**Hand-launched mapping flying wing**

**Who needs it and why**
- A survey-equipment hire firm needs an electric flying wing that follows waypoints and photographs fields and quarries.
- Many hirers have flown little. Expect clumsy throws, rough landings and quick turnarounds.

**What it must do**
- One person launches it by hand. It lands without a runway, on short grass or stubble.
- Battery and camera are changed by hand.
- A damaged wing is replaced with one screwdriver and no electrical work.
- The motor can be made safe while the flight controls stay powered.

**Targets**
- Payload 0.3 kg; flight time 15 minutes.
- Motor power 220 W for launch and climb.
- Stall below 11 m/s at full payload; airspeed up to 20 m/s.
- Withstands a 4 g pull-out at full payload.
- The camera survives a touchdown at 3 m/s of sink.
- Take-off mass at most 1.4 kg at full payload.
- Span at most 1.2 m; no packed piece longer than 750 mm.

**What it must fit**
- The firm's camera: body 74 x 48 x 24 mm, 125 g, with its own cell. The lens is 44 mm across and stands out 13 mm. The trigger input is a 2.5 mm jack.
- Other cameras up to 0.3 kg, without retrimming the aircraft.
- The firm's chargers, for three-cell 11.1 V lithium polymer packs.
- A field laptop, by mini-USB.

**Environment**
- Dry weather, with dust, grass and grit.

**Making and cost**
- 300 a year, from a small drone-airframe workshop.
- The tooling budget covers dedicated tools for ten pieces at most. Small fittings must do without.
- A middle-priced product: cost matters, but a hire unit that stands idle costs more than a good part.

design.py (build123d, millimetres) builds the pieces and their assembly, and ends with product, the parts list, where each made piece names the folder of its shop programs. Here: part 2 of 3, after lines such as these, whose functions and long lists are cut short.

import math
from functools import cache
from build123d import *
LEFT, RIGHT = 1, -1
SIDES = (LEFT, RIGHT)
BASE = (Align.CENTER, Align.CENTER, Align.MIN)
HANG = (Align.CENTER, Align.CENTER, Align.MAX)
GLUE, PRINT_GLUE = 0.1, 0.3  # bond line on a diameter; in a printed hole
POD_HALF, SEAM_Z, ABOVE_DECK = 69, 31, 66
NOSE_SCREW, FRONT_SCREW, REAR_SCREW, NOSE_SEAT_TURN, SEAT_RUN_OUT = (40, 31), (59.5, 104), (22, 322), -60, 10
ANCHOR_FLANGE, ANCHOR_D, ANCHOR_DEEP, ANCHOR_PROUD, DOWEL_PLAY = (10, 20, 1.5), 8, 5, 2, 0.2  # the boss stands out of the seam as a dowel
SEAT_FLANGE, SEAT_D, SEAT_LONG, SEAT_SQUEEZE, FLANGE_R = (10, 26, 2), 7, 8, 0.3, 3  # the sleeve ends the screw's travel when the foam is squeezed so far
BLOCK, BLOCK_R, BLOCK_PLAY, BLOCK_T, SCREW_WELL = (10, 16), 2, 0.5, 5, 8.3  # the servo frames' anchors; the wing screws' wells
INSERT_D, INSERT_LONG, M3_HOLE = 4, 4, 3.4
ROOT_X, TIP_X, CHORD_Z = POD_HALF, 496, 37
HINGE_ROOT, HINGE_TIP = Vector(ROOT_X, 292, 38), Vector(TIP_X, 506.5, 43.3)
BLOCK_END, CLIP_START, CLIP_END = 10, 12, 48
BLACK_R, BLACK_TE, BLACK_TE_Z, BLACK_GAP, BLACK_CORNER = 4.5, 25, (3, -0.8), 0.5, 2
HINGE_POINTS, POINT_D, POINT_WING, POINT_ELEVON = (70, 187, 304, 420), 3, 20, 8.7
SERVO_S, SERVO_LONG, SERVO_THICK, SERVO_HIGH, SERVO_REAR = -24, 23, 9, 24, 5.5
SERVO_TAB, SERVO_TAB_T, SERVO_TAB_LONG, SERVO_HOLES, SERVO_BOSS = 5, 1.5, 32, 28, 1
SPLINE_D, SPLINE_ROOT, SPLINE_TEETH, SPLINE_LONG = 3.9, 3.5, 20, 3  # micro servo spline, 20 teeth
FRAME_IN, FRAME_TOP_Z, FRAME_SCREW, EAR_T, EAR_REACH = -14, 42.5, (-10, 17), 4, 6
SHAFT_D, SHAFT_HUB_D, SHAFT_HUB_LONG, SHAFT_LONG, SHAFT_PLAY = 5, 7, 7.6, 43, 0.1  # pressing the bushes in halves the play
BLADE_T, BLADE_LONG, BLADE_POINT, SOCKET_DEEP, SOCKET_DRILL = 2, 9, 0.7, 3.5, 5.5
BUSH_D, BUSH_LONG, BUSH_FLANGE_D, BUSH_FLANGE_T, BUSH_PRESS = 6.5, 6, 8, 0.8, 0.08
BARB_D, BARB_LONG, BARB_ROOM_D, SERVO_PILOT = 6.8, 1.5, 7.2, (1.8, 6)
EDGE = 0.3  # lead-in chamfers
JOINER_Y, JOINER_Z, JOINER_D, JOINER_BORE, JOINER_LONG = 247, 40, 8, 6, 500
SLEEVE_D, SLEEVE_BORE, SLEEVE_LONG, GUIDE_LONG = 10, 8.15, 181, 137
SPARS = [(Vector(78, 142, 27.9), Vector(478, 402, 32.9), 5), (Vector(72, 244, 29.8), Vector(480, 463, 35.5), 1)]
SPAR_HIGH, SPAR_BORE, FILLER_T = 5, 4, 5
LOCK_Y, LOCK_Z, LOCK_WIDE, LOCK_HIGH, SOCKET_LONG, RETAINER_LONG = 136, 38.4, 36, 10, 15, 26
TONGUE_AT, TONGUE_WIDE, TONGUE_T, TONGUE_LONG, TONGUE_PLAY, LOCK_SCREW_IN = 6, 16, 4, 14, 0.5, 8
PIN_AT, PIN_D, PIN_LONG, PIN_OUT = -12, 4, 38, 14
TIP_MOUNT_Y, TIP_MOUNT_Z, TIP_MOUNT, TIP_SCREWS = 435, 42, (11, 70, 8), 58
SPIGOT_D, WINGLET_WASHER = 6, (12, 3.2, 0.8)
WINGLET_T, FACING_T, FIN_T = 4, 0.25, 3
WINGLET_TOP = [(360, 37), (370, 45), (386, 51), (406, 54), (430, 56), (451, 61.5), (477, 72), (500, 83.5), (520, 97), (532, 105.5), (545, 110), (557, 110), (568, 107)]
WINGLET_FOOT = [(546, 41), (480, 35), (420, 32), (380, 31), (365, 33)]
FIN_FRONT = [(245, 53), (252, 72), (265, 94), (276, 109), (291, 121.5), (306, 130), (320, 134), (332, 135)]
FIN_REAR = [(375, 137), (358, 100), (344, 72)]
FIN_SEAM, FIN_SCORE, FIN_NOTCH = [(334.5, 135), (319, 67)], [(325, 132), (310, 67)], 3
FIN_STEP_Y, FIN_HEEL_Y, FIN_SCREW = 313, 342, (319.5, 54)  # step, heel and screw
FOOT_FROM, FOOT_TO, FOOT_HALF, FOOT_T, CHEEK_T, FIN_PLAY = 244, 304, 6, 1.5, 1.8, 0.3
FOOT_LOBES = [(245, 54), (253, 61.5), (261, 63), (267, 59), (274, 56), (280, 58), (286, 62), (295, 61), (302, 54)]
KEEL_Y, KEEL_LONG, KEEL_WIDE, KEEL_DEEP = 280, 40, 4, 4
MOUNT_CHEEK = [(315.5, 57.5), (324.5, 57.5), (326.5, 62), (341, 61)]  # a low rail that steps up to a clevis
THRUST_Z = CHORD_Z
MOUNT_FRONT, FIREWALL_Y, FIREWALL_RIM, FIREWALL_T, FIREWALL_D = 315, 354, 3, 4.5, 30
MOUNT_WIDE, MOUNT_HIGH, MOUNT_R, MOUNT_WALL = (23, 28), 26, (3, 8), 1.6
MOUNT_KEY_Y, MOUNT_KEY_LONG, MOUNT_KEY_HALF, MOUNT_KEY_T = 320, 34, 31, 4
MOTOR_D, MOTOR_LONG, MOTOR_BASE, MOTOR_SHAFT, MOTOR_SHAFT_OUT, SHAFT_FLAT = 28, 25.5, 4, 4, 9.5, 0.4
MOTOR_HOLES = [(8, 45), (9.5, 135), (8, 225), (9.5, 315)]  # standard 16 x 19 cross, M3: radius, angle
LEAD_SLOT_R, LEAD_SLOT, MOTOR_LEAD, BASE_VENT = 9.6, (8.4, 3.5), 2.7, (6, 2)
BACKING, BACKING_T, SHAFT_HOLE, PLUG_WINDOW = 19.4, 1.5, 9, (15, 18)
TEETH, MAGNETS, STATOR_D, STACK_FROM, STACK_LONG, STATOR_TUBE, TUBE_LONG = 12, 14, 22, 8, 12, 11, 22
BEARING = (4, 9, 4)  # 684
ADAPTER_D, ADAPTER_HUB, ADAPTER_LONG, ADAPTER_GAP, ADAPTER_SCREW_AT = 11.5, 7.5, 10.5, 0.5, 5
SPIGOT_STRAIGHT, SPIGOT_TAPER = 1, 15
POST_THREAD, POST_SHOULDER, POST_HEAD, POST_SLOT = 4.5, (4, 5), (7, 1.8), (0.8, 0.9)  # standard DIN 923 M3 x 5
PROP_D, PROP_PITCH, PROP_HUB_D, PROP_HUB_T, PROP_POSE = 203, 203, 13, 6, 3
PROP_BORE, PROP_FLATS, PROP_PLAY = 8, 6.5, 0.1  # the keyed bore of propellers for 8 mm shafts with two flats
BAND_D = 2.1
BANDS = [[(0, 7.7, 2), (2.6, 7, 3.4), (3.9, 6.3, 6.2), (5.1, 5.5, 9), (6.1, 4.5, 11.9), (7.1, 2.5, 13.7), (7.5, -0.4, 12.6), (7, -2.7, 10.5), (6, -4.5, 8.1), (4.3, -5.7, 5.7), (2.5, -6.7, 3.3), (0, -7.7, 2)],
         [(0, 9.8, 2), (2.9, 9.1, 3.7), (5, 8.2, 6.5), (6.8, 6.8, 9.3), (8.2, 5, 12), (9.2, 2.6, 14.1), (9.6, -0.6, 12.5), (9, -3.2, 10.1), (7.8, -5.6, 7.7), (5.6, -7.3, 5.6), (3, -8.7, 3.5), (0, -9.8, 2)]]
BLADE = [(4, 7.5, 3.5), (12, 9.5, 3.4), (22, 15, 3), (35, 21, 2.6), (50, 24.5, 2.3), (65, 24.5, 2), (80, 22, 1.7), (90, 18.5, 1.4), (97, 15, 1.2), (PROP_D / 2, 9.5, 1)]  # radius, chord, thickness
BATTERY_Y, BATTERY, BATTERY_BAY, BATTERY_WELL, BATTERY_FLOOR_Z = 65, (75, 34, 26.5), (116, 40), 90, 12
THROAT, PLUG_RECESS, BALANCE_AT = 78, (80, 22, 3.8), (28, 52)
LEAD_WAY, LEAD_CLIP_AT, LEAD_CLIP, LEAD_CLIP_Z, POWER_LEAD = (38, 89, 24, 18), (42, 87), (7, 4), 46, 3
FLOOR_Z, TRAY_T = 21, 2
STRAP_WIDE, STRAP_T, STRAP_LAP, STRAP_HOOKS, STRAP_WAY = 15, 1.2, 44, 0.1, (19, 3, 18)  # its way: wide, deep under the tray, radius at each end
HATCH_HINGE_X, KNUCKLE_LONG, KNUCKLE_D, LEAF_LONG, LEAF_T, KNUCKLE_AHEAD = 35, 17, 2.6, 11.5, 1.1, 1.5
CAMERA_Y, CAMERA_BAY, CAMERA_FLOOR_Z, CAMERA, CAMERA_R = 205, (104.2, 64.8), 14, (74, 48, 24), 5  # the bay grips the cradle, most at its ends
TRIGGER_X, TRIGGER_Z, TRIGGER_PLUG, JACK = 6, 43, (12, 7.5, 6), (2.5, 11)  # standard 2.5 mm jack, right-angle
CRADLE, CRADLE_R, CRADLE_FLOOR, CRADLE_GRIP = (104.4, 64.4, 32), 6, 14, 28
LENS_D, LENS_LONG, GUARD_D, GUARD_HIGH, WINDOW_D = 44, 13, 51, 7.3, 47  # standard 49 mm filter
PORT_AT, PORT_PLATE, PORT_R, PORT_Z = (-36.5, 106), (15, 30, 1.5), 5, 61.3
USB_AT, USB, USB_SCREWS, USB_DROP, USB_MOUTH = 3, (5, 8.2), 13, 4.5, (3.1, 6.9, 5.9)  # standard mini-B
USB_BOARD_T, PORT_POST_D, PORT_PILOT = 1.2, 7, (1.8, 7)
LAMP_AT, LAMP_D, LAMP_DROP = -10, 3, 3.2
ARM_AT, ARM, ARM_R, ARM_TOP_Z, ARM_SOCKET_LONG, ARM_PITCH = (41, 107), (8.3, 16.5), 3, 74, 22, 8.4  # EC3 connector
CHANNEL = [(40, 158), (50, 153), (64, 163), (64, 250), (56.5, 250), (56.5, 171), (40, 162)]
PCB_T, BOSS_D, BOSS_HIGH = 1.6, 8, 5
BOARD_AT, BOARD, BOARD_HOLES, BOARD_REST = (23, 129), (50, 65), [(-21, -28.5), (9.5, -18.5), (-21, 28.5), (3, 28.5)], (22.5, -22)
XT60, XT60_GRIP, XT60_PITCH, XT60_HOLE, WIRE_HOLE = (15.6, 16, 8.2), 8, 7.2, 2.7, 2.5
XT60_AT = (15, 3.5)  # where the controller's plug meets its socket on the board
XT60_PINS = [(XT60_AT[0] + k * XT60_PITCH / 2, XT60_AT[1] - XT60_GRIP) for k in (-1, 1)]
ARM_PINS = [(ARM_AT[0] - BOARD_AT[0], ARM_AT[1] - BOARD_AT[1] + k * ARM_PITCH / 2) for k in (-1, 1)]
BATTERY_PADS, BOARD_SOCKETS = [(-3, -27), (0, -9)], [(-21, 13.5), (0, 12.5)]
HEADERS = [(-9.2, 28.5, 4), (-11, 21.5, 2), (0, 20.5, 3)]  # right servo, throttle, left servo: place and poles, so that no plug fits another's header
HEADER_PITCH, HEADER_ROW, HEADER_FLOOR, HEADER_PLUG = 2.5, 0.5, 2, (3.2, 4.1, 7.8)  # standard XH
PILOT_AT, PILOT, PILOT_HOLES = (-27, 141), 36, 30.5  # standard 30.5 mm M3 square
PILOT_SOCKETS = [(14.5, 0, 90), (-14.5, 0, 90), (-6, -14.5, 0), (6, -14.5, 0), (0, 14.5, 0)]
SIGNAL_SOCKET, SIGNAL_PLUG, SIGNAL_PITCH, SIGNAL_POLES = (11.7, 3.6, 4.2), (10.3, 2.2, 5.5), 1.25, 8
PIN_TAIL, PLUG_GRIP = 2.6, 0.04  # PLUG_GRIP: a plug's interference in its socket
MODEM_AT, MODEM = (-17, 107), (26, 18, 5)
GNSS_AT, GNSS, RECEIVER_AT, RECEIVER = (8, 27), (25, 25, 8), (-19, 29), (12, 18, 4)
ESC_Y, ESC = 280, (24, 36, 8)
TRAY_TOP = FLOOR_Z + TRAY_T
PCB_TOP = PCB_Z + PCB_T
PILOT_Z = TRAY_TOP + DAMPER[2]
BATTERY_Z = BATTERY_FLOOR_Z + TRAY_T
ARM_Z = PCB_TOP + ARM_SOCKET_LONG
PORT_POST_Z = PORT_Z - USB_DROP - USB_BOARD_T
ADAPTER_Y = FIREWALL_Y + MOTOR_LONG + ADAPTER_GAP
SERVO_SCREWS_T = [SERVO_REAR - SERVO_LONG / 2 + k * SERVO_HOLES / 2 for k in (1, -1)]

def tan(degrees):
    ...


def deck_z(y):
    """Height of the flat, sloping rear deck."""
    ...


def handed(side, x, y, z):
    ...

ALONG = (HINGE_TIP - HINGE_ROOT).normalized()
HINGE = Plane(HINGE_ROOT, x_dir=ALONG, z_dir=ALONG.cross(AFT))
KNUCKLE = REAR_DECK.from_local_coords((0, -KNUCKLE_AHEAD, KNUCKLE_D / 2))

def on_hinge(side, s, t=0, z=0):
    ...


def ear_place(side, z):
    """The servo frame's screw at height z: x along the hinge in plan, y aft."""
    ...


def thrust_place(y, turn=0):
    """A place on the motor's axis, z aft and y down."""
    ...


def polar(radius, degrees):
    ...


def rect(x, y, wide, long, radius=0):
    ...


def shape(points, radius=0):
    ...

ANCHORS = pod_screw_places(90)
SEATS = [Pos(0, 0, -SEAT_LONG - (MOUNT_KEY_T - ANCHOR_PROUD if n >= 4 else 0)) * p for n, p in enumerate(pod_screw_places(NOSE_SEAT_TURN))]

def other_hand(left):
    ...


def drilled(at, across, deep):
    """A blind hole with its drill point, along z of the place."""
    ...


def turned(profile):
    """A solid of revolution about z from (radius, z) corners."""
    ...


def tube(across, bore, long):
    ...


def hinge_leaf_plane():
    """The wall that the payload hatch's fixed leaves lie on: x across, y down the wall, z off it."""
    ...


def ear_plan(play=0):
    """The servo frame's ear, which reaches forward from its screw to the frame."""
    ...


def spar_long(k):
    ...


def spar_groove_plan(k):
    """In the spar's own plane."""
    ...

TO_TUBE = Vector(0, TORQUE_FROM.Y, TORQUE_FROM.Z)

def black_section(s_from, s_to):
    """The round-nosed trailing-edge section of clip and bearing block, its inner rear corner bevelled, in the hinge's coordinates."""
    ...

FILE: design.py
def make_sleeve_filler():
    """Closes the sleeve's groove between rear strip and spar. Turned over for the right wing"""
    half = SLEEVE_D / 2 + 0.15
    (front, front_end, _), (rear, rear_end, _) = SPARS
    crossing = lambda a, b, y: a.X + (b.X - a.X) * (y - a.Y) / (b.Y - a.Y)
    corners = [(crossing(rear, rear_end, JOINER_Y + y) + 2 - ROOT_X, y) for y in (half, -half)] + [(crossing(front, front_end, JOINER_Y + y) - 5 - ROOT_X, y) for y in (-half, half)]
    with BuildPart() as part:
        extrude(shape(corners, 0.5), amount=FILLER_T)
    return part.part


def make_root_filler():
    """Closes the pocket under the retainer, round the spar's end. Turned over for the right wing"""
    start, end, _ = SPARS[0]
    with BuildPart() as part:
        with BuildSketch():
            add(rect(RETAINER_LONG / 2 + 0.3, 0, RETAINER_LONG, LOCK_WIDE + 0.4, 2))
            with Locations(Pos(start.X - ROOT_X, start.Y - LOCK_Y) * Rot(0, 0, math.degrees(math.atan2(end.Y - start.Y, end.X - start.X)))):
                add(spar_groove_plan(0), mode=Mode.SUBTRACT)
        extrude(amount=FILLER_T)
    return part.part


def make_wing_retainer():
    """Glued into the wing root and onto the spar's end; its tongue takes the retaining screw. Turned over for the right wing"""
    with BuildPart() as part:
        extrude(rect(RETAINER_LONG / 2, 0, RETAINER_LONG, LOCK_WIDE, 2), amount=LOCK_HIGH / 2, both=True)
        extrude(rect(RETAINER_LONG, 4, 2 * RETAINER_LONG - 10, 23, 2), amount=LOCK_HIGH / 2 - 1.8, both=True, mode=Mode.SUBTRACT)
        with BuildPart() as tongue:
            with Locations((1, TONGUE_AT)):
                Box(TONGUE_LONG + 1, TONGUE_WIDE, TONGUE_T, align=(Align.MAX, Align.CENTER, Align.CENTER))
            chamfer(tongue.faces().sort_by(Axis.X)[0].edges(), 1)
        with Locations((-LOCK_SCREW_IN, TONGUE_AT)):
            Cylinder(INSERT_D / 2, TONGUE_T, mode=Mode.SUBTRACT)
        with Locations(Plane.YZ), Locations((PIN_AT, 0)):
            Cylinder((PIN_D + PRINT_GLUE) / 2, PIN_LONG - PIN_OUT, align=BASE, mode=Mode.SUBTRACT)
            Cone(PIN_D / 2 + 0.6, PIN_D / 2, 0.6, align=BASE, mode=Mode.SUBTRACT)
    return part.part


def make_wing_socket():
    """Glued into the pod's side for the retainer's tongue and the wing pin"""
    with BuildPart() as part:
        Box(SOCKET_LONG, LOCK_WIDE, LOCK_HIGH, align=(Align.MAX, Align.CENTER, Align.CENTER))
        with Locations((0, TONGUE_AT)):
            Box(2 * SOCKET_LONG, TONGUE_WIDE + 2 * TONGUE_PLAY, TONGUE_T + TONGUE_PLAY, mode=Mode.SUBTRACT)
        with Locations(Plane.YZ), Locations((PIN_AT, 0)):
            Cylinder((PIN_D + TONGUE_PLAY) / 2 + 0.25, 2 * SOCKET_LONG, mode=Mode.SUBTRACT)
        chamfer([e for w in part.faces().sort_by(Axis.X)[-1].inner_wires() for e in w.edges()], 0.6)
        with Locations((-LOCK_SCREW_IN, TONGUE_AT)):
            Cylinder(M3_HOLE / 2 + 0.15, LOCK_HIGH, mode=Mode.SUBTRACT)
    return part.part


def make_tip_mount():
    """Two spigots pass through the winglet, so that the screws tighten on nylon and do not crush its core"""
    deep, long, high = TIP_MOUNT
    with BuildPart() as part:
        with BuildSketch():
            with Locations((-deep / 2, 0)):
                RectangleRounded(deep, long, 2)
                RectangleRounded(deep - 4, TIP_SCREWS - 10, 2, mode=Mode.SUBTRACT)
        extrude(amount=high / 2, both=True)
        with Locations(Plane.YZ.offset(WINGLET_T)), GridLocations(TIP_SCREWS, 0, 2, 1):
            Cylinder(SPIGOT_D / 2, WINGLET_T, align=HANG)
            Cylinder(1.15, deep + WINGLET_T, align=HANG, mode=Mode.SUBTRACT)
            Cone(1.15, 1.6, 0.5, align=HANG, mode=Mode.SUBTRACT)
    return part.part


def winglet_layer(thick):
    """Flat, with the aircraft's y along x and its z along y."""
    with BuildPart() as part:
        with BuildSketch():
            with BuildLine():
                Spline(*WINGLET_TOP)
                Line(WINGLET_TOP[-1], WINGLET_FOOT[0])
                Spline(*WINGLET_FOOT, WINGLET_TOP[0])
            plate = make_face()
            fillet(plate.vertices(), 2)
            with Locations((TIP_MOUNT_Y, TIP_MOUNT_Z)), GridLocations(TIP_SCREWS, 0, 2, 1):
                Circle(SPIGOT_D / 2 + 0.25, mode=Mode.SUBTRACT)
        extrude(amount=thick)
    return part.part


def make_winglet():
    """The foam core of the tip plate."""
    return winglet_layer(WINGLET_T - 2 * FACING_T)


def make_winglet_facing():
    """Glued to each side of the core, which it makes a stiff board."""
    return winglet_layer(FACING_T)


# ---------------------------------------------------------------- fin

def fin_seat(y):
    return y, deck_z(y) + FOOT_T


def make_fin():
    """Flat, with the aircraft's y along -x and its z along y."""
    heel_z = THRUST_Z + MOUNT_HIGH / 2
    toe, top = fin_seat(FIN_FRONT[0][0]), FIN_FRONT[-1]
    notch = [top, (FIN_SEAM[0][0] - 0.5, top[1] - FIN_NOTCH), (2 * FIN_SEAM[0][0] - top[0], top[1])]
    with BuildPart() as part:
        with BuildSketch() as plan:
            with BuildLine():
                Spline(toe, *FIN_FRONT[1:])
                Polyline(*notch, FIN_REAR[0])
                ThreePointArc(*FIN_REAR)
                Polyline(FIN_REAR[-1], (FIN_HEEL_Y, heel_z), (FIN_STEP_Y, heel_z), fin_seat(FIN_STEP_Y), toe)
            make_face()
            fillet(plan.vertices().sort_by(Axis.X)[-1], 3)
            with Locations(FIN_SCREW):
                Circle(1.1, mode=Mode.SUBTRACT)
        extrude(amount=FIN_T)
        with BuildSketch(Plane.XY.offset(FIN_T)):  # the seam of the fixed trim tab, and the score ahead of it
            for ends in ((notch[1], FIN_SEAM[1]), FIN_SCORE):
                SlotArc(Edge.make_line(*ends), 0.3)
        extrude(amount=-0.3, mode=Mode.SUBTRACT)
        mirror(about=Plane.YZ, mode=Mode.REPLACE)
    return part.part


def cheeks(top, bottom, curve=Spline):
    """Two cheeks that take the fin between them."""
    with BuildPart() as part:
        with BuildSketch(Plane.YZ):
            with BuildLine():
                curve(*top)
                Polyline(top[-1], *bottom, top[0])
            make_face()
        extrude(amount=(FIN_T + FIN_PLAY) / 2 + CHEEK_T, both=True)
        Box(FIN_T + FIN_PLAY, 800, 200, mode=Mode.SUBTRACT)
    return part.part


def make_fin_foot():
    with BuildPart() as part:
        with BuildSketch(Plane.YZ):
            add(shape([(FOOT_FROM, deck_z(FOOT_FROM)), (FOOT_TO, deck_z(FOOT_TO)), fin_seat(FOOT_TO), fin_seat(FOOT_FROM)]))
        extrude(amount=FOOT_HALF, both=True)
        fillet(part.edges().filter_by(Axis.Z), 2.4)
        add(cheeks(FOOT_LOBES, [(FOOT_TO - 0.5, deck_z(FOOT_TO) + 1), (FOOT_FROM + 1, deck_z(FOOT_FROM) + 1)]))
        keel = [(KEEL_Y + k * KEEL_LONG / 2, z) for k, z in ((-1, deck_z(KEEL_Y) - KEEL_DEEP), (1, deck_z(KEEL_Y) - KEEL_DEEP))]
        with BuildSketch(Plane.YZ):  # keel
            add(shape([*keel, *((y, deck_z(y) + 0.5) for y, _ in reversed(keel))]))
        extrude(amount=KEEL_WIDE / 2, both=True)
        chamfer(part.faces().sort_by(Axis.Z)[0].edges(), 0.6)
    return part.part


# ---------------------------------------------------------------- elevon drives

@cache
def make_left_servo_frame():
    """Carries the servo inside the pod, screwed to the belly by an ear, and ends outside it in the bearing block beside the elevon."""
    rear, front = SERVO_SCREWS_T
    seat, face = SERVO_S - SERVO_TAB, SERVO_S + SERVO_BOSS + 0.6
    hub = SHAFT_HUB_D / 2 + 1.2
    plan = [(0, BLACK_R), (FRAME_IN + 3, BLACK_R), (FRAME_IN - 6.5, rear + 3.3), (seat, rear + 3.3), (seat, SERVO_REAR + 0.3), (FRAME_IN - 3, SERVO_REAR + 0.3),
            (FRAME_IN, hub - 0.5), (FRAME_IN, -hub + 0.5), (FRAME_IN - 3, -hub - 1), (face, SERVO_REAR - SERVO_LONG + 2), (face, SERVO_REAR - SERVO_LONG - 0.3),
            (seat, SERVO_REAR - SERVO_LONG - 0.3), (seat, front - 3.3), (SERVO_S + 3.3, front - 3.3), (FRAME_IN + 4, -BLACK_R), (0, -BLACK_R)]
    with BuildPart() as part:
        extrude(shape(plan), amount=10, both=True)
        add(HINGE.location.inverse() * Pos(ROOT_X, HINGE_ROOT.Y, SEAM_Z) * Solid.make_box(200, 200, FRAME_TOP_Z - SEAM_Z, Plane((-100, -100, 0))), mode=Mode.INTERSECT)
        add(black_section(0, BLOCK_END))
        with Locations(Plane.YZ.offset(FRAME_IN)):
            Cylinder(BUSH_D / 2, BLOCK_END - FRAME_IN, align=BASE, mode=Mode.SUBTRACT)
        with Locations(Plane.YZ.offset(FRAME_IN + BUSH_LONG - 0.3)):  # chamber for the bushes' barbs
            Cylinder(BARB_ROOM_D / 2, BLOCK_END - FRAME_IN - 2 * (BUSH_LONG - 0.3), align=BASE, mode=Mode.SUBTRACT)
        add([drilled(Plane((seat, t, 0), z_dir=(1, 0, 0)).location, *SERVO_PILOT) for t in (rear, front)], mode=Mode.SUBTRACT)
        add(HINGE.location * part.part, mode=Mode.REPLACE)
        extrude(ear_place(LEFT, SEAM_Z) * ear_plan(), amount=EAR_T)
        extrude(ear_place(LEFT, SEAM_Z) * rect(0, -(BLOCK[1] + EAR_REACH) / 2 - 0.15, BLOCK[0], EAR_REACH - 0.3, BLOCK_R), amount=0.5 - BLOCK_T)  # a heel in the anchor's pocket clocks it
        with Locations(ear_place(LEFT, SEAM_Z)):
            Cylinder(M3_HOLE / 2 + 0.15, EAR_T, align=BASE, mode=Mode.SUBTRACT)
    return part.part


def make_right_servo_frame():
    return other_hand(make_left_servo_frame())


def spline_outline():
    step = 360 / SPLINE_TEETH
    return [polar(d / 2, (k + f) * step) for k in range(SPLINE_TEETH) for d, f in ((SPLINE_D, 0), (SPLINE_ROOT, 0.5))]


def shaft_profile():
    r, hub = (SHAFT_D - SHAFT_PLAY) / 2, SHAFT_HUB_D / 2
    return [(0, 0), (hub - EDGE, 0), (hub, EDGE), (hub, SHAFT_HUB_LONG), (r, SHAFT_HUB_LONG), (r, SHAFT_LONG - 0.5), (r - 0.5, SHAFT_LONG), (0, SHAFT_LONG)]


def make_drive_shaft():
    """From the servo's spline to the chisel-pointed blade in the clip. A tooth lies in the blade's plane; the autopilot trims what is left of neutral"""
    half = BLADE_T / 2
    flat = [(half, SHAFT_LONG - BLADE_LONG), (SHAFT_D, SHAFT_LONG - BLADE_LONG), (SHAFT_D, SHAFT_LONG), (half - BLADE_POINT, SHAFT_LONG), (half, SHAFT_LONG - BLADE_POINT)]
    with BuildPart() as part:
        add(turned(shaft_profile()))
        add(drilled(Location(), SPLINE_ROOT, SOCKET_DRILL), mode=Mode.SUBTRACT)
        extrude(shape(spline_outline()), amount=SOCKET_DEEP, mode=Mode.SUBTRACT)
        with BuildSketch(Plane.YZ):
            add([shape([(k * y, z) for y, z in flat]) for k in (1, -1)])
        extrude(amount=SHAFT_D, both=True, mode=Mode.SUBTRACT)
    return part.part


def bush_profile():
    r, out, barb, end = SHAFT_D / 2, (BUSH_D + BUSH_PRESS) / 2, BARB_D / 2, BUSH_LONG + BARB_LONG
    return [(r, -BUSH_FLANGE_T), (BUSH_FLANGE_D / 2, -BUSH_FLANGE_T), (BUSH_FLANGE_D / 2, 0), (out, 0), (out, BUSH_LONG), (barb, BUSH_LONG + barb - out), (barb, BUSH_LONG + EDGE), (barb - EDGE, end), (r, end)]


def make_shaft_bush():
    """Pressed in until its barb springs out behind the seat"""
    with BuildPart() as part:
        add(turned(bush_profile()))
    return part.part


def make_servo_case():
    """Output axis z, top face on z = 0, the long side toward -x"""
    middle = SERVO_REAR - SERVO_LONG / 2
    with BuildPart() as part:
        extrude(rect(middle, 0, SERVO_LONG, SERVO_THICK - 0.2, 1), amount=-SERVO_HIGH)
        with BuildSketch(Plane.XY.offset(-SERVO_TAB)):
            with Locations((middle, 0)):
                RectangleRounded(SERVO_TAB_LONG + 1, SERVO_THICK - 1, 1.5)
            with Locations(*[(t, 0) for t in SERVO_SCREWS_T]):
                Circle(1.15, mode=Mode.SUBTRACT)
        extrude(amount=-SERVO_TAB_T)
        Cylinder(4.2, SERVO_BOSS, align=BASE)
        with Locations((0, 0, SERVO_BOSS)):
            Cylinder(2.05, 8, align=HANG, mode=Mode.SUBTRACT)
        with Locations((0, 0, -3)):
            Cylinder(3.55, 2.1, align=HANG, mode=Mode.SUBTRACT)
    return part.part


def make_servo_output():
    with BuildPart() as part:
        add(turned([(0, -6.9), (2, -6.9), (2, -5.05), (3.5, -5.05), (3.5, -3.05), (2, -3.05), (2, SERVO_BOSS + 0.1), (0, SERVO_BOSS + 0.1)]))
        extrude(Plane.XY.offset(SERVO_BOSS + 0.1) * shape([(1.005 * x, 1.005 * y) for x, y in spline_outline()]), amount=SPLINE_LONG)  # a light push fit
    return part.part


def hinge_point_leg(long):
    """A ribbed leg along +x that starts clear of the knuckle."""
    r = POINT_D / 2
    ribs = [p for k in range(3, int(long) - 1, 2) for p in ((r, k), (r - 0.3, k + 0.1), (r - 0.3, k + 0.4), (r, k + 0.9))]
    return Rot(0, 90, 0) * turned([(0, 1.7), (r - 0.3, 1.7), (r, 2.2), *ribs, (r, long - 0.8), (r - 0.6, long), (0, long)])


def make_hinge_point_fork():
    """Pin along z"""
    with BuildPart() as part:
        Sphere(POINT_D / 2 - 0.05, rotation=(0, 0, 0))
        with Locations((-1, 0, 0)):
            Cylinder(1.15, 2, rotation=(0, 90, 0))
        add(Rot(0, 0, 180) * hinge_point_leg(POINT_WING))
        Cylinder(1.6, 1, mode=Mode.SUBTRACT)
        Cylinder(0.4, 1.2)
    return part.part


def make_hinge_point_eye():
    with BuildPart() as part:
        with BuildSketch():
            Circle(1.3)
            with Locations((1, 0)):
                Rectangle(2, 1.8)
            Circle(0.42, mode=Mode.SUBTRACT)
        extrude(amount=0.45, both=True)
        add(hinge_point_leg(POINT_ELEVON))
    return part.part


# ---------------------------------------------------------------- propeller drive

def mount_section(y, wide, radius, wall=0):
    with BuildSketch(Plane.XZ.offset(-y)) as plan:
        with Locations((0, THRUST_Z)):
            RectangleRounded(wide - 2 * wall, MOUNT_HIGH - 2 * wall, radius - wall)
    return plan.sketch


def make_motor_mount():
    """A tapered duct with the firewall at its end, and the fin's rear cheeks on top."""
    back, top = FIREWALL_Y - FIREWALL_RIM, THRUST_Z + MOUNT_HIGH / 2
    ends = list(zip((MOUNT_FRONT, back), MOUNT_WIDE, MOUNT_R))
    hollow = list(zip((MOUNT_FRONT, FIREWALL_Y - FIREWALL_T), (MOUNT_WIDE[0], MOUNT_WIDE[1] - 0.2), MOUNT_R))
    wall = thrust_place(FIREWALL_Y - FIREWALL_T)
    with BuildPart() as part:
        loft([mount_section(*end) for end in ends], ruled=True)
        with BuildSketch(Plane(thrust_place(back))):
            Circle(FIREWALL_D / 2)
            RectangleRounded(MOUNT_WIDE[1], MOUNT_HIGH, MOUNT_R[1])
        extrude(amount=FIREWALL_RIM)
        with BuildSketch(Plane.XY.offset(SEAM_Z)):  # keys that the rear pod screws clamp between the pod's halves
            with Locations((0, MOUNT_KEY_Y)):
                RectangleRounded(2 * MOUNT_KEY_HALF, MOUNT_KEY_LONG, 2)
            with Locations((0, MOUNT_FRONT)):
                Rectangle(MOUNT_WIDE[0] - MOUNT_WALL, MOUNT_KEY_LONG, align=(Align.CENTER, Align.MAX), mode=Mode.SUBTRACT)
            with Locations((0, REAR_SCREW[1])), GridLocations(2 * REAR_SCREW[0], 0, 2, 1):
                Circle(M3_HOLE / 2 + 0.15, mode=Mode.SUBTRACT)
        extrude(amount=-MOUNT_KEY_T)
        with Locations(*ANCHORS[4:]):  # the rear anchors' bosses locate the mount
            Cylinder((ANCHOR_D + BLOCK_PLAY) / 2, ANCHOR_PROUD, align=BASE, mode=Mode.SUBTRACT)
        add(cheeks(MOUNT_CHEEK, [(MOUNT_CHEEK[-1][0], top - 0.5), (MOUNT_CHEEK[0][0], top - 0.5)], lambda *corners: FilletPolyline(*corners, radius=2)))
        loft([mount_section(*end, MOUNT_WALL) for end in hollow], ruled=True, mode=Mode.SUBTRACT)
        with BuildSketch(Plane(wall)):
            Circle(SHAFT_HOLE / 2)
            with Locations(*[polar(*hole) for hole in MOTOR_HOLES]):
                Circle(M3_HOLE / 2)
            with Locations((0, LEAD_SLOT_R)):  # the leads' notch is open to the rim
                SlotOverall(*LEAD_SLOT)
                Rectangle(LEAD_SLOT[0], FIREWALL_D / 2, align=(Align.CENTER, Align.MIN))
            with PolarLocations(10, 2):
                SlotOverall(6, 3, rotation=90)
        extrude(amount=FIREWALL_T, mode=Mode.SUBTRACT)
        with BuildSketch(Plane.XY.offset(top - MOUNT_HIGH)):  # the motor's plug goes in, and the cooling air out, by this window
            with Locations((0, FIREWALL_Y - FIREWALL_T - PLUG_WINDOW[1] / 2)):
                RectangleRounded(*PLUG_WINDOW, 1)
        extrude(amount=2 * MOUNT_WALL, both=True, mode=Mode.SUBTRACT)
        with Locations(Plane.YZ), Locations(FIN_SCREW):
            Cylinder(1.15, 10, mode=Mode.SUBTRACT)
    return part.part


def make_backing_plate():
    """Spreads the motor screws' clamp over the whole firewall, so that the warm nylon does not creep"""
    with BuildPart() as part:
        with BuildSketch():
            RectangleRounded(BACKING, BACKING, 3)
            Circle(SHAFT_HOLE / 2, mode=Mode.SUBTRACT)
            with Locations(*[polar(*hole) for hole in MOTOR_HOLES]):
                Circle(1.6, mode=Mode.SUBTRACT)
            with PolarLocations(LEAD_SLOT_R, 4):
                SlotOverall(*LEAD_SLOT, rotation=90, mode=Mode.SUBTRACT)
        extrude(amount=BACKING_T)
    return part.part


def make_motor_stator():
    """Base with its bearing tube and twelve wound teeth."""
    bore, seat, wide = BEARING
    with BuildPart() as part:
        add(turned([(0, 0), (MOTOR_D / 2 - 1.5, 0), (MOTOR_D / 2, 1.5), (MOTOR_D / 2, MOTOR_BASE), (STATOR_TUBE / 2, MOTOR_BASE), (STATOR_TUBE / 2, TUBE_LONG), (0, TUBE_LONG)]))
        with BuildSketch(Plane.XY.offset(STACK_FROM)):
            Circle(STATOR_D / 2)
            Circle(STATOR_D / 2 - 0.8, mode=Mode.SUBTRACT)
            with PolarLocations(STATOR_D / 2, TEETH, start_angle=180 / TEETH):
                Rectangle(3, 1.2, mode=Mode.SUBTRACT)
            Circle(STATOR_TUBE / 2 + 1)
            with PolarLocations(8.3, TEETH):
                Rectangle(4.4, 1.4)
        extrude(amount=STACK_LONG)
        for k in range(TEETH):
            with BuildSketch(Plane.YZ.rotated((0, 0, k * 360 / TEETH)).offset(6.9)):
                with Locations((0, STACK_FROM + STACK_LONG / 2)):
                    SlotOverall(STACK_LONG + 3.4, 3.3, rotation=90)
            extrude(amount=3)
        Cylinder(seat / 2 - 0.6, TUBE_LONG, align=BASE, mode=Mode.SUBTRACT)
        with Locations((0, 0, 0), (0, 0, TUBE_LONG - wide)):
            Cylinder(seat / 2, wide, align=BASE, mode=Mode.SUBTRACT)
        with BuildSketch():
            with Locations(*[polar(*hole) for hole in MOTOR_HOLES]):
                Circle(1.5)
            with PolarLocations(LEAD_SLOT_R, 4):
                SlotOverall(*LEAD_SLOT, rotation=90)
        extrude(amount=MOTOR_BASE, mode=Mode.SUBTRACT)
        with Locations((0, 0, MOTOR_BASE)), PolarLocations(LEAD_SLOT_R, 4):  # vents in the base's rim
            Box(MOTOR_D / 2, *BASE_VENT, align=(Align.MIN, Align.CENTER, Align.MAX), mode=Mode.SUBTRACT)
    return part.part


def make_motor_rotor():
    r, skirt, cap, end = MOTOR_D / 2, MOTOR_BASE + 0.6, TUBE_LONG + 1.5, MOTOR_LONG + MOTOR_SHAFT_OUT
    s = MOTOR_SHAFT / 2
    with BuildPart() as part:
        add(turned([(0, -2), (s, -2), (s, -0.85), (1.6, -0.85), (1.6, -0.2), (s, -0.2), (s, TUBE_LONG), (2.7, TUBE_LONG), (2.7, cap), (r - 3, cap), (r - 1.2, cap - 2), (r - 1.2, skirt),
                    (r, skirt), (r, cap - 2.4), (r - 0.4, cap - 2.2), (r - 0.4, cap - 0.8), (r - 4, MOTOR_LONG), (s, MOTOR_LONG), (s, end), (0, end)]))
        with BuildSketch(Plane.XY.offset(STACK_FROM)):
            with PolarLocations(r - 1.9, MAGNETS):
                Rectangle(1.6, 4.2)
        extrude(amount=STACK_LONG)
        with BuildSketch(Plane.XY.offset(cap - 1)):
            with PolarLocations(8, 5):
                Circle(2.6)
        extrude(amount=5, mode=Mode.SUBTRACT)
        with Locations((s - SHAFT_FLAT + 1, 0, MOTOR_LONG + ADAPTER_GAP)):
            Box(2, MOTOR_SHAFT, MOTOR_SHAFT_OUT, align=BASE, mode=Mode.SUBTRACT)
    return part.part


def adapter_profile():
    bore, hub, spigot = MOTOR_SHAFT / 2, ADAPTER_D / 2, (PROP_BORE - PROP_PLAY) / 2
    straight = ADAPTER_HUB + SPIGOT_STRAIGHT
    tip = spigot - (ADAPTER_LONG - straight) * tan(SPIGOT_TAPER)
    return [(bore, EDGE), (bore + EDGE, 0), (hub - EDGE, 0), (hub, EDGE), (hub, ADAPTER_HUB), (spigot, ADAPTER_HUB), (spigot, straight), (tip, ADAPTER_LONG), (bore, ADAPTER_LONG)]


def make_propeller_adapter():
    """A prop saver: two screws hold it, one on the shaft's flat, and their shoulders take the bands.

    The spigot's flats drive the propeller, and its taper lets a blade that strikes the ground tip away along them."""
    with BuildPart() as part:
        add(turned(adapter_profile()))
        with Locations((0, 0, ADAPTER_HUB)), GridLocations(PROP_FLATS - PROP_PLAY + ADAPTER_D, 0, 2, 1):
            Box(ADAPTER_D, ADAPTER_D, ADAPTER_LONG, align=BASE, mode=Mode.SUBTRACT)
        with Locations((0, 0, ADAPTER_SCREW_AT)):
            Cylinder(1.5, ADAPTER_D + 1, rotation=(0, 90, 0), mode=Mode.SUBTRACT)
    return part.part


def make_adapter_screw():
    """A slotted shoulder screw; its tip, on z = 0, bears on the shaft before the shoulder seats."""
    (shoulder, long), (head, high) = POST_SHOULDER, POST_HEAD
    with BuildPart() as part:
        Cylinder(1.5, POST_THREAD, align=BASE)
        chamfer(part.faces().sort_by(Axis.Z)[0].edges(), EDGE)
        with Locations((0, 0, POST_THREAD)):
            Cylinder(shoulder / 2, long, align=BASE)
        with Locations((0, 0, POST_THREAD + long)):
            Cylinder(head / 2, high, align=BASE)
        fillet(part.faces().sort_by(Axis.Z)[-1].edges(), 0.8)
        with Locations((0, 0, POST_THREAD + long + high)):
            Box(head, *POST_SLOT, align=HANG, mode=Mode.SUBTRACT)
    return part.part


def band(way):
    """In the adapter's place, blades along x"""
    with BuildPart() as part:
        with BuildLine():
            Spline(*way, tangents=[(1, 0, 0), (-1, 0, 0)], tangent_scalars=(1, 1))
        with BuildSketch(Plane(way[0], z_dir=(1, 0, 0))):
            Circle(BAND_D / 2)
        add(Rot(0, 0, 180) * sweep())
    return part.part


def make_propeller_band():
    return band(BANDS[0])


def make_outer_propeller_band():
    return band(BANDS[1])


def make_propeller():
    """Two blades along x, for clockwise running seen from +z."""
    with BuildPart() as blade:
        for radius, chord, thick in BLADE:
            pitch = min(math.degrees(math.atan2(PROP_PITCH, 2 * math.pi * radius)), 20 + 2 * radius, 44)  # the root stays flat enough for the bands
            with BuildSketch(Plane.YZ.offset(radius)):
                nose, tail = polar(-chord / 2, pitch), polar(chord / 2, pitch)
                with BuildLine():
                    ThreePointArc(nose, polar(0.75 * thick, pitch - 90), tail)
                    ThreePointArc(tail, polar(0.25 * thick, pitch + 90), nose)
                make_face()
        loft()
    with BuildPart() as part:
        Cylinder(PROP_HUB_D / 2, PROP_HUB_T, rotation=(0, 0, 90))
        with PolarLocations(0, 2):
            add(blade.part)
        with BuildSketch():
            Circle(PROP_BORE / 2)
            Rectangle(PROP_BORE, PROP_FLATS, mode=Mode.INTERSECT)
        extrude(amount=PROP_HUB_T, both=True, mode=Mode.SUBTRACT)
    return part.part

# ---------------------------------------------------------------- electrics and payload

def make_power_board():
    with BuildPart() as part:
        with BuildSketch():
            RectangleRounded(*BOARD, 3)
            with Locations(*BOARD_HOLES):
                Circle(1.6, mode=Mode.SUBTRACT)
            with Locations(*XT60_PINS):
                Circle(XT60_HOLE / 2, mode=Mode.SUBTRACT)
            with Locations(*ARM_PINS, *BATTERY_PADS):
                Circle(WIRE_HOLE / 2, mode=Mode.SUBTRACT)
            for u, v, poles in HEADERS:
                with Locations((u, v + HEADER_ROW)), GridLocations(HEADER_PITCH, 0, poles, 1):
                    Circle(0.5, mode=Mode.SUBTRACT)
        extrude(amount=PCB_T)
    return part.part


def socket_housing():
    """An upright 1.25 mm pitch signal socket standing on z = 0, with a keyway."""
    with BuildPart() as part:
        Box(*SIGNAL_SOCKET, align=BASE)
        with Locations((0, 0, 1)):
            Box(*SIGNAL_PLUG, align=BASE, mode=Mode.SUBTRACT)
        with Locations((0, SIGNAL_PLUG[1] / 2, 1)):
            Box(3, 0.8, SIGNAL_PLUG[2], align=BASE, mode=Mode.SUBTRACT)
    return part.part


def make_signal_socket():
    with BuildPart() as part:
        add(socket_housing())
    return part.part


def make_signal_plug():
    with BuildPart() as part:
        Box(SIGNAL_PLUG[0], SIGNAL_PLUG[1] + PLUG_GRIP, SIGNAL_PLUG[2], align=BASE)
        with Locations((0, SIGNAL_PLUG[1] / 2, 0)):
            Box(2.8, 0.6, SIGNAL_PLUG[2], align=BASE)
    return part.part


def keyed_header(poles):
    """Standard XH: a shroud with two keyways"""
    row, (more, deep, high) = (poles - 1) * HEADER_PITCH, HEADER_PLUG
    with BuildPart() as part:
        Box(row + more + 1.7, deep + 1.6, 7, align=BASE)
        with Locations((0, 0, HEADER_FLOOR)):
            Box(row + more + 0.1, deep, high, align=BASE, mode=Mode.SUBTRACT)
            with Locations((0, -deep / 2)), GridLocations(row, 0, 2, 1):
                Box(1.2, 2, high, align=BASE, mode=Mode.SUBTRACT)
        with Locations((0, HEADER_ROW)), GridLocations(HEADER_PITCH, 0, poles, 1):
            Box(0.64, 0.64, PIN_TAIL, align=HANG)
    return part.part


def keyed_plug(poles):
    row, (more, deep, high) = (poles - 1) * HEADER_PITCH, HEADER_PLUG
    with BuildPart() as part:
        Box(row + more, deep + PLUG_GRIP, high, align=BASE)
        with Locations((0, -deep / 2)), GridLocations(row, 0, 2, 1):
            Box(0.9, 1.4, high, align=BASE)
    return part.part


def xt60_section(wall):
    wide, high = XT60[0] / 2 - wall, XT60[2] / 2 - wall
    return Plane.XZ * shape([(-wide, -high), (wide - 2, -high), (wide, 2 - high), (wide, high - 2), (wide - 2, high), (-wide, high)])


def make_xt60_shroud():
    """Standard XT60, the half with the pins, its mouth at y = 0"""
    with BuildPart() as part:
        extrude(xt60_section(0), amount=XT60[1], dir=(0, 1, 0))
        extrude(xt60_section(0.9), amount=7.5, dir=(0, 1, 0), mode=Mode.SUBTRACT)
    return part.part


def make_battery_plug():
    with BuildPart() as part:
        extrude(xt60_section(0), amount=XT60_GRIP, dir=(0, -1, 0))
        extrude(xt60_section(0.9 - PLUG_GRIP / 2), amount=7.2, dir=(0, 1, 0))
    return part.part


def make_controller_socket():
    """Standard XT60, lying on the board"""
    with BuildPart() as part:
        Box(XT60[0], XT60_GRIP + 2, XT60[2], align=(Align.CENTER, Align.MAX, Align.CENTER))
        extrude(xt60_section(0.9 - PLUG_GRIP / 2), amount=7.2, dir=(0, 1, 0))
        with Locations((0, -XT60_GRIP)), GridLocations(XT60_PITCH, 0, 2, 1):
            Cylinder(XT60_HOLE / 2 - 0.15, XT60[2] / 2 + PIN_TAIL, align=HANG)
    return part.part


def make_trigger_plug():
    """Its jack points along +y, and its lead leaves toward -x"""
    with BuildPart() as part:
        with Locations((TRIGGER_PLUG[2] / 2, 0)):
            Box(*TRIGGER_PLUG, align=(Align.MAX, Align.MAX, Align.CENTER))
        Cylinder((JACK[0] + PLUG_GRIP) / 2, JACK[1], rotation=(-90, 0, 0), align=BASE)
    return part.part


def make_battery():
    with BuildPart() as part:
        Box(*BATTERY, align=BASE)
        fillet(part.edges().filter_by(Axis.X), 2)
    return part.part


def make_battery_strap():
    """Lengthwise round the battery and the tray under it; one end climbs onto the other"""
    half, high, lap, t = BATTERY[0] / 2, BATTERY[2] + TRAY_T, STRAP_LAP / 2, STRAP_T
    over = high + t + STRAP_HOOKS
    inside = [(lap, high), (-half, high), (-half, 0), (half, 0), (half, high), (lap + 6, high), (lap + 1, over), (-lap, over)]
    outside = [(-lap, over + t), (lap + 1.2, over + t), (lap + 6.2, high + t), (half + t, high + t), (half + t, -t), (-half - t, -t), (-half - t, high + t), (lap, high + t)]
    with BuildPart() as part:
        with BuildSketch(Plane.XZ) as plan:
            add(shape(inside + outside))
            fillet([v for v in plan.vertices() if abs(v.X) > half + t / 2], t)
        extrude(amount=STRAP_WIDE / 2, both=True)
    return part.part


def make_autopilot():
    with BuildPart() as part:
        with BuildSketch():
            RectangleRounded(PILOT, PILOT, 3)
            with GridLocations(PILOT_HOLES, PILOT_HOLES, 2, 2):
                Circle(1.6, mode=Mode.SUBTRACT)
        extrude(amount=PCB_T)
        with Locations((0, 0, PCB_T)):
            with Locations(*[Pos(x, y) * Rot(0, 0, turn) for x, y, turn in PILOT_SOCKETS]):
                add(socket_housing())
            for x, y, *chip in [(-3, 3, 10, 10, 1.4), (7, 5, 4, 4, 1), (7, -3, 3, 3, 1), (-3, -7, 5, 3, 1.2)]:  # processor, inertial unit, barometer, clock
                with Locations((x, y)):
                    Box(*chip, align=BASE)
        Box(14, 15, 1.8, align=HANG)  # log card
    return part.part


def radio(size, can):
    """A small board with a shield can or patch antenna."""
    with BuildPart() as part:
        extrude(rect(0, 0, *size[:2], 1), amount=1.2)
        extrude(rect(0, 0, *can, 1), amount=size[2])
    return part.part


def make_satellite_receiver():
    with BuildPart() as part:
        add(radio(GNSS, (20, 20)))
    return part.part


def make_modem():
    with BuildPart() as part:
        add(radio(MODEM, (18, 15)))
    return part.part


def make_control_receiver():
    with BuildPart() as part:
        add(radio(RECEIVER, (9, 12)))
    return part.part


def make_speed_controller():
    """Sleeved board with a three-pole motor socket at its rear end"""
    with BuildPart() as part:
        Box(*ESC, align=BASE)
        fillet(part.edges().filter_by(Axis.Y), 2)
        with Locations((0, ESC[1] / 2, 5.5)):
            Box(11, 10, 3.6, mode=Mode.SUBTRACT)
    return part.part


def make_motor_plug():
    with BuildPart() as part:
        Box(11, 9.6, 3.6 + PLUG_GRIP)
        with Locations((0, 4, 0)):
            Box(13, 8, 5)
    return part.part


def make_usb_port():
    """A mini USB socket upright on a small board with two spacers; z = 0 is the plate's underside."""
    with BuildPart() as part:
        extrude(Plane.XY.offset(-USB_DROP) * rect(0, 0, PORT_PLATE[0] - 5, PORT_PLATE[1] - 4, 3), amount=-USB_BOARD_T)
        with Locations((0, USB_AT, -USB_DROP)):
            Box(*USB, USB_DROP + PORT_PLATE[2] + 0.4, align=BASE)
            with Locations((0, 0, 0.5)):
                Box(*USB_MOUTH, align=BASE, mode=Mode.SUBTRACT)
            with GridLocations(0, USB_SCREWS, 1, 2):
                Cylinder(2, USB_DROP, align=BASE)
                Cylinder(1.2, 3 * USB_DROP, mode=Mode.SUBTRACT)
        with Locations((0, LAMP_AT)), GridLocations(2.5, 0, 2, 1):
            Cylinder(0.4, 3 * USB_DROP, mode=Mode.SUBTRACT)
    return part.part


def make_status_lamp():
    with BuildPart() as part:
        Cylinder(1.9, 1, align=BASE)
        Cylinder(LAMP_D / 2, 3.66, align=BASE)
        with Locations((0, 0, 3.66)):
            Sphere(LAMP_D / 2)
        with GridLocations(2.5, 0, 2, 1):
            Box(0.5, 0.5, 4, align=HANG)
    return part.part


def make_arming_socket():
    """Standard EC3, standing on its two soldered tails beside a screw of the power board; z = 0 is its mouth"""
    with BuildPart() as part:
        extrude(rect(0, 0, *ARM, ARM_R), amount=-ARM_SOCKET_LONG)
        extrude(rect(0, 0, ARM[0] - 2, ARM[1] - 2, 2), amount=-7, mode=Mode.SUBTRACT)
        with Locations((0, 0, -ARM_SOCKET_LONG)), GridLocations(0, ARM_PITCH, 1, 2):
            Cylinder(WIRE_HOLE / 2 - 0.1, PIN_TAIL, align=HANG)
    return part.part


def make_arming_plug():
    """EC3 plug with its two poles bridged under a cap; it goes in through the deck."""
    with BuildPart() as part:
        extrude(rect(0, 0, *ARM, ARM_R), amount=ARM_TOP_Z - ARM_Z)
        fillet(part.faces().sort_by(Axis.Z)[-1].edges(), 1.5)
        extrude(rect(0, 0, ARM[0] - 2 + PLUG_GRIP, ARM[1] - 2, 2), amount=-6.8)
    return part.part


def make_camera():
    """Lens downward; z = 0 is the body's front"""
    with BuildPart() as part:
        extrude(rect(0, 0, *CAMERA[:2], CAMERA_R), amount=CAMERA[2])
        chamfer(part.edges().filter_by(Plane.XY), 1)
        add(turned([(0, 0), (0, 2 - LENS_LONG), (12, 2 - LENS_LONG), (13, -LENS_LONG), (LENS_D / 2 - 4, -LENS_LONG), (LENS_D / 2 - 4, -7), (LENS_D / 2, -7), (LENS_D / 2, 0)]))
        with Locations((0, 0, CAMERA[2])):
            Box(44, 34, 0.8, mode=Mode.SUBTRACT)
        with Locations((TRIGGER_X, -CAMERA[1] / 2, TRIGGER_Z - CAMERA_FLOOR_Z - CRADLE_FLOOR)):
            Cylinder(JACK[0] / 2, JACK[1] + 0.5, rotation=(-90, 0, 0), align=BASE, mode=Mode.SUBTRACT)
    return part.part


def make_lens_guard():
    """A clear filter in its ring; it is shut in between a ledge of the belly and the cradle, and is changed when scratched"""
    bore = WINDOW_D / 2 - 0.3
    with BuildPart() as part:
        add(turned([(0, 1.8), (bore, 1.8), (bore, 0), (GUARD_D / 2, 0), (GUARD_D / 2, GUARD_HIGH), (bore, GUARD_HIGH), (bore, 3.8), (0, 3.8)]))
    return part.part


def leaf(knuckles, leaf_z):
    """Half a pinned nylon hinge: pin along x, leaf along +y."""
    with BuildPart() as part:
        with Locations((0, KNUCKLE_AHEAD, leaf_z)):
            Box(KNUCKLE_LONG, LEAF_LONG - KNUCKLE_AHEAD, LEAF_T, align=(Align.CENTER, Align.MIN, Align.CENTER))
        for x, long in knuckles:
            with Locations((x, 0, 0)):
                Cylinder(KNUCKLE_D / 2, long, rotation=(0, 90, 0))
            with Locations((x, 1, leaf_z)):
                Box(long, 2, LEAF_T)
    return part.part


def make_hatch_hinge_pin_leaf():
    with BuildPart() as part:
        add(leaf([(k * 6.5, 4) for k in SIDES], 0))
        Cylinder(0.5, KNUCKLE_LONG, rotation=(0, 90, 0))
    return part.part


def make_hatch_hinge_eye_leaf():
    with BuildPart() as part:
        add(leaf([(0, 8.8)], (LEAF_T - KNUCKLE_D) / 2))
        Cylinder(0.53, KNUCKLE_LONG, rotation=(0, 90, 0), mode=Mode.SUBTRACT)
    return part.part


# ---------------------------------------------------------------- stock and standard parts

def pan_screw(across, long, head, high, point=0):
    """Head on z = 0, shank toward -z, with a cross recess."""
    r, tip = across / 2, point or 0.12 * across
    with BuildPart() as part:
        add(turned([(0, -long), (0.2 if point else r - tip, -long), (r, tip - long), (r, 0), (head / 2, 0), (head / 2, 0.45 * high), (0.42 * head, 0.8 * high), (0.29 * head, high), (0, high)]))
        with Locations((0, 0, high)), PolarLocations(0, 2, angular_range=180):
            Box(0.5 * head, 0.1 * head, high, mode=Mode.SUBTRACT)
    return part.part


def nut(across, flats, high, collar=0):
    with BuildPart() as part:
        with BuildSketch():
            RegularPolygon(flats / 2, 6, major_radius=False)
        extrude(amount=high)
        if collar:
            add(turned([(0, high), (0.47 * flats, high), (0.4 * flats, high + collar), (0, high + collar)]))
        Cylinder(across / 2, high + collar, align=BASE, mode=Mode.SUBTRACT)
    return part.part


def make_shaft_clip():
    with BuildPart() as part:
        add(tube(7, 3.2, 0.6))
        with Locations((2.5, 0, 0)):
            Box(5, 2.7, 2, mode=Mode.SUBTRACT)
    return part.part


def block(*size):
    with BuildPart() as part:
        Box(*size, align=BASE)
    return part.part


def spar(k, bore=0):
    with BuildPart() as part:
        with BuildSketch(Plane.YZ), Locations((0, SPAR_HIGH / 2)):
            Rectangle(SPARS[k][2], SPAR_HIGH)
            if bore:
                Circle(bore / 2, mode=Mode.SUBTRACT)
        extrude(amount=spar_long(k))
    return part.part


# ---------------------------------------------------------------- places of the copies

def at_board(x, y, z=0, turn=0):
    return Pos(BOARD_AT[0] + x, BOARD_AT[1] + y, PCB_TOP + z) * Rot(0, 0, turn)


def at_pilot(x, y, z=0, turn=0):
    return Pos(PILOT_AT[0] + x, PILOT_AT[1] + y, PILOT_Z + PCB_T + z) * Rot(0, 0, turn)


def at_lock(side, drop=0):
    """The wing lock's place: the right-hand copies are the left ones turned over."""
    return Pos(side * ROOT_X, LOCK_Y, LOCK_Z - drop) * Rot(0, 0 if side == LEFT else 180, 0)


def across(side, x, y, z):
    """A place whose z points outward along the span."""
    return Pos(side * x, y, z) * Rot(0, side * 90, 0)


def filler_place(side, y, top):
    """The right wing's fillers are the left ones turned over."""
    return Pos(ROOT_X, y, top - FILLER_T) if side == LEFT else Pos(-ROOT_X, y, top) * Rot(0, 180, 0)


def winglet_place(side, out, thick):
    """A layer of the tip plate whose inner face lies this far out from the wing's tip."""
    return Plane.YZ.offset(side * (TIP_X + out + thick / 2) - thick / 2).location


def wing_plane(side, plane, way=1):
    return Plane(handed(side, *plane.origin), x_dir=handed(side, *plane.x_dir) * way, z_dir=handed(side, *plane.z_dir)).location


def toward_tube(side):
    return on_hinge(side, *TO_TUBE) - on_hinge(side, 0)


def collar_place(side, s):
    """A place on the hinge line whose x points at the torque tube."""
    return Plane(on_hinge(side, s), x_dir=toward_tube(side), z_dir=handed(side, *ALONG)).location


def pin_leaf_place(side):
    wall = hinge_leaf_plane()
    return Plane(KNUCKLE + Vector(side * HATCH_HINGE_X, 0, 0), x_dir=(1, 0, 0), z_dir=wall.z_dir).location


BATTERY_TOP = BATTERY_Z + BATTERY[2]
BATTERY_PLUG_PLACE = Pos(XT60_GRIP / 2, BATTERY_Y, BATTERY_TOP + 2 * STRAP_T + STRAP_HOOKS + XT60[2] / 2) * Rot(0, 0, -90)
BALANCE_PLACE = Pos(*BALANCE_AT, BATTERY_TOP + (HEADER_PLUG[1] + PLUG_GRIP) / 2) * Rot(-90, 0, 0) * Rot(0, -90, 0)
CONTROLLER_PLUG_PLACE = at_board(*XT60_AT, XT60[2] / 2)
PORT = Pos(*PORT_AT, PORT_Z)
PROP_Y, BACKING_Y = ADAPTER_Y + ADAPTER_HUB, FIREWALL_Y - FIREWALL_T - BACKING_T
LOCK_SCREWS = [(k * (ROOT_X - LOCK_SCREW_IN), LOCK_Y + TONGUE_AT) for k in SIDES]
TIP_SCREW_Y = [TIP_MOUNT_Y + k * TIP_SCREWS / 2 for k in (-1, 1)]
HEAD_DOWN = Rot(180, 0, 0)
FRAME_ANCHORS = [ear_place(k, SEAM_Z) * HEAD_DOWN for k in SIDES]
POD_SCREWS = [p * Pos(0, 0, -SEAT_FLANGE[2]) * HEAD_DOWN for p in SEATS]
TRIGGER_PLACE = Pos(TRIGGER_X, CAMERA_Y - CAMERA[1] / 2, TRIGGER_Z)
SIGNAL_PLACES = [at_board(*BOARD_SOCKETS[0], 1, 90), at_board(*BOARD_SOCKETS[1], 1), *(at_pilot(x, y, 1, turn) for x, y, turn in PILOT_SOCKETS)]


# ---------------------------------------------------------------- harness

def lead(across, finish, *corners):
    """A lead in the pod along straight runs, its corners bent to a little over three diameters."""
    corners = [Vector(c) for c in corners]
    ways = [(b - a).normalized() for a, b in zip(corners, corners[1:])]
    points = [(corners[0], ways[0])]
    for corner, before, after in zip(corners[1:], ways, ways[1:]):
        back = 3.2 * across * tan(before.get_angle(after) / 2)
        points += [(corner - before * back, before), (corner + after * back, after)]
    points.append((corners[-1], ways[-1]))
    points = [p for k, p in enumerate(points) if k == 0 or (p[0] - points[k - 1][0]).length > 0.5]
    return {"d": across, "finish": finish, "through": [["airframe", [round(v, 2) for v in p], [round(v, 3) for v in w]] for p, w in points]}


def harness():
    power, signal, ribbon = POWER_LEAD, 1.5, 1.2
    red, black, grey = "red rubber", "black rubber", "grey plastic"
    up = lambda p, z: Vector(p.X, p.Y, z)
    plug = [p.position + Vector(0, 0, SIGNAL_PLUG[2]) for p in SIGNAL_PLACES]
    header = [at_board(u, v, HEADER_FLOOR + HEADER_PLUG[2]).position for u, v, _ in HEADERS]
    plus, minus = (at_board(*p).position for p in BATTERY_PADS)
    esc_in, esc_out = ESC_Y - ESC[1] / 2, ESC_Y + ESC[1] / 2 + 8
    gallery, nose_way = sum(x for x, _ in CHANNEL[3:5]) / 2, 42.5
    servo = lambda side, more: on_hinge(side, SERVO_S - SERVO_HIGH - more, -10, -2)
    pole = lambda place, k, y: (place * Pos(k * XT60_PITCH / 2, y, 0)).position
    pack, pigtail, feed = ([pole(place, k, y) for k in (-1, 1)] for place, y in ((BATTERY_PLUG_PLACE, -XT60_GRIP), (BATTERY_PLUG_PLACE, XT60[1]), (CONTROLLER_PLUG_PLACE, XT60[1])))
    pack_end, clip_x, upper, lower = 2.5 - BATTERY[0] / 2, LEAD_CLIP_AT[0], LEAD_CLIP_Z - 2.8, LEAD_CLIP_Z - 5.9
    balance = (BALANCE_PLACE * Pos(0, 0, HEADER_PLUG[2])).position
    trigger = TRIGGER_PLACE.position + Vector(TRIGGER_PLUG[2] / 2 - TRIGGER_PLUG[0], -TRIGGER_PLUG[1] / 2, 0)
    port = Vector(PORT_AT[0], PORT_AT[1] + USB_AT, PORT_POST_Z)
    return [
        # The pack's leads and the board's pigtail are long enough to lift the mated plugs above the deck.
        lead(power, red, (pack_end, 79.5, BATTERY_TOP), (-24, 77, BATTERY_TOP + 4.5), pack[0] - Vector(8, 0, 0), pack[0]),
        lead(power, black, (pack_end, 76, BATTERY_TOP), (-26, 73, BATTERY_TOP + 4.5), pack[1] - Vector(8, 0, 0), pack[1]),
        lead(ribbon, grey, (pack_end, balance.Y, BATTERY_TOP), (-28, balance.Y, balance.Z), balance),
        lead(power, red, pigtail[0], (clip_x, pigtail[0].Y, 47), (clip_x, 82, upper), (clip_x, 94.5, upper), up(plus, upper), plus),
        lead(power, black, pigtail[1], (clip_x, pigtail[1].Y, 46), (clip_x, 80, lower), (clip_x, 94.5, lower), (26, 100, lower), up(minus, lower), minus),
        lead(power, red, feed[0], feed[0] + Vector(0, 6, 0), (gallery - 1.7, 169, 32), (gallery - 1.7, 200, 24.5), (gallery - 1.7, 251.5, 24.5), (6, 251.5, 24.5), (6, esc_in, 24.5)),
        lead(power, black, feed[1], feed[1] + Vector(0, 6, 0), (gallery + 1.7, 166.5, 29.5), (gallery + 1.7, 200, 27.8), (gallery + 1.7, 247, 27.8), (-2, 247, 27.8), (-2, esc_in, 27)),
        *(lead(MOTOR_LEAD, black, (x, esc_out, FLOOR_Z + 5.5), (x, MOUNT_FRONT - 1, THRUST_Z - LEAD_SLOT_R), (x, FIREWALL_Y + 6.3, THRUST_Z - LEAD_SLOT_R)) for x in (-MOTOR_LEAD, 0, MOTOR_LEAD)),
        lead(ribbon, grey, header[2], up(header[2], 47), (34, 159, 47), (43, 159.5, 38.5), (gallery - 2, 169.5, 38.3), (gallery, 200, 31), (gallery, 255, 30.5), (30, 253, 29), (23, 253, 35.5), servo(LEFT, 4.2), servo(LEFT, 0)),
        lead(ribbon, grey, header[0], up(header[0], 49), (-30, 160.5, 49), (-43, 159, 37), (2 - gallery, 169, 36), (2 - gallery, 200, 29), (2 - gallery, 255, 29), (-30, 253, 29), (-23, 253, 35.5), servo(RIGHT, 4.2), servo(RIGHT, 0)),
        lead(ribbon, grey, header[1], up(header[1], 51), (-30, 158, 51), (-46, 157.5, 34.5), (-1 - gallery, 167, 33), (-1 - gallery, 200, 25), (-1 - gallery, 250, 25), (-8, 250, 25), (-8, esc_in, 25)),
        lead(signal, grey, plug[0], up(plug[0], 41), up(plug[2], 41), plug[2]),
        # The trigger lead's loop lets the camera rise until its plug is above the deck.
        lead(signal, black, plug[1], up(plug[1], TRIGGER_Z), (-14, 148, TRIGGER_Z), (-14, trigger.Y, TRIGGER_Z), trigger),
        lead(signal, grey, plug[3], up(plug[3], 42), (-47, 118, 40), (-47, 97, 37), (-54.5, 88, 37), (-54.5, nose_way, 37), (-24, nose_way, 37), (-12, 30, 37), (GNSS_AT[0] - GNSS[0] / 2 + 2.5, 30, 36)),
        lead(ribbon, grey, plug[4], up(plug[4], 41), (-45, 119, 36), (-47, 96, 33.5), (-54.5, 87, 33.5), (-54.5, nose_way, 33.5), (RECEIVER_AT[0], nose_way, 33.5), (RECEIVER_AT[0], RECEIVER_AT[1] + 6, 33.5)),
        lead(signal, grey, plug[5], up(plug[5], 42), (MODEM_AT[0], MODEM_AT[1] + 4, 42), (MODEM_AT[0], MODEM_AT[1] + 4, TRAY_TOP + MODEM[2])),
        lead(signal, black, plug[6], up(plug[6], 45), (-22, 140, 49), (-22, port.Y, 49), up(port, 49), port),
    ]


# ---------------------------------------------------------------- the product

def names(piece, *numbers):
    return [f"{piece}-{n}" for n in numbers]


def share(piece, side, each=1):
    """The copies of a piece on one side: the left ones are numbered first."""
    first = 1 if side == LEFT else each + 1
    return names(piece, *range(first, first + each))


def hand(side, piece):
    return f"{'Left' if side == LEFT else 'Right'} {piece}-1"


def put(copies, way, travel):
    return {"put": [copies] if isinstance(copies, str) else copies, "from": [round(v, 5) for v in Vector(way).normalized()], "travel": travel}


def group(name, first, *steps):
    return {"group": name, "steps": [{"put": [first] if isinstance(first, str) else first}, *steps]}


UP, DOWN, AHEAD, ASTERN = (0, 0, 1), (0, 0, -1), (0, -1, 0), (0, 1, 0)
WORD = {LEFT: "left", RIGHT: "right"}
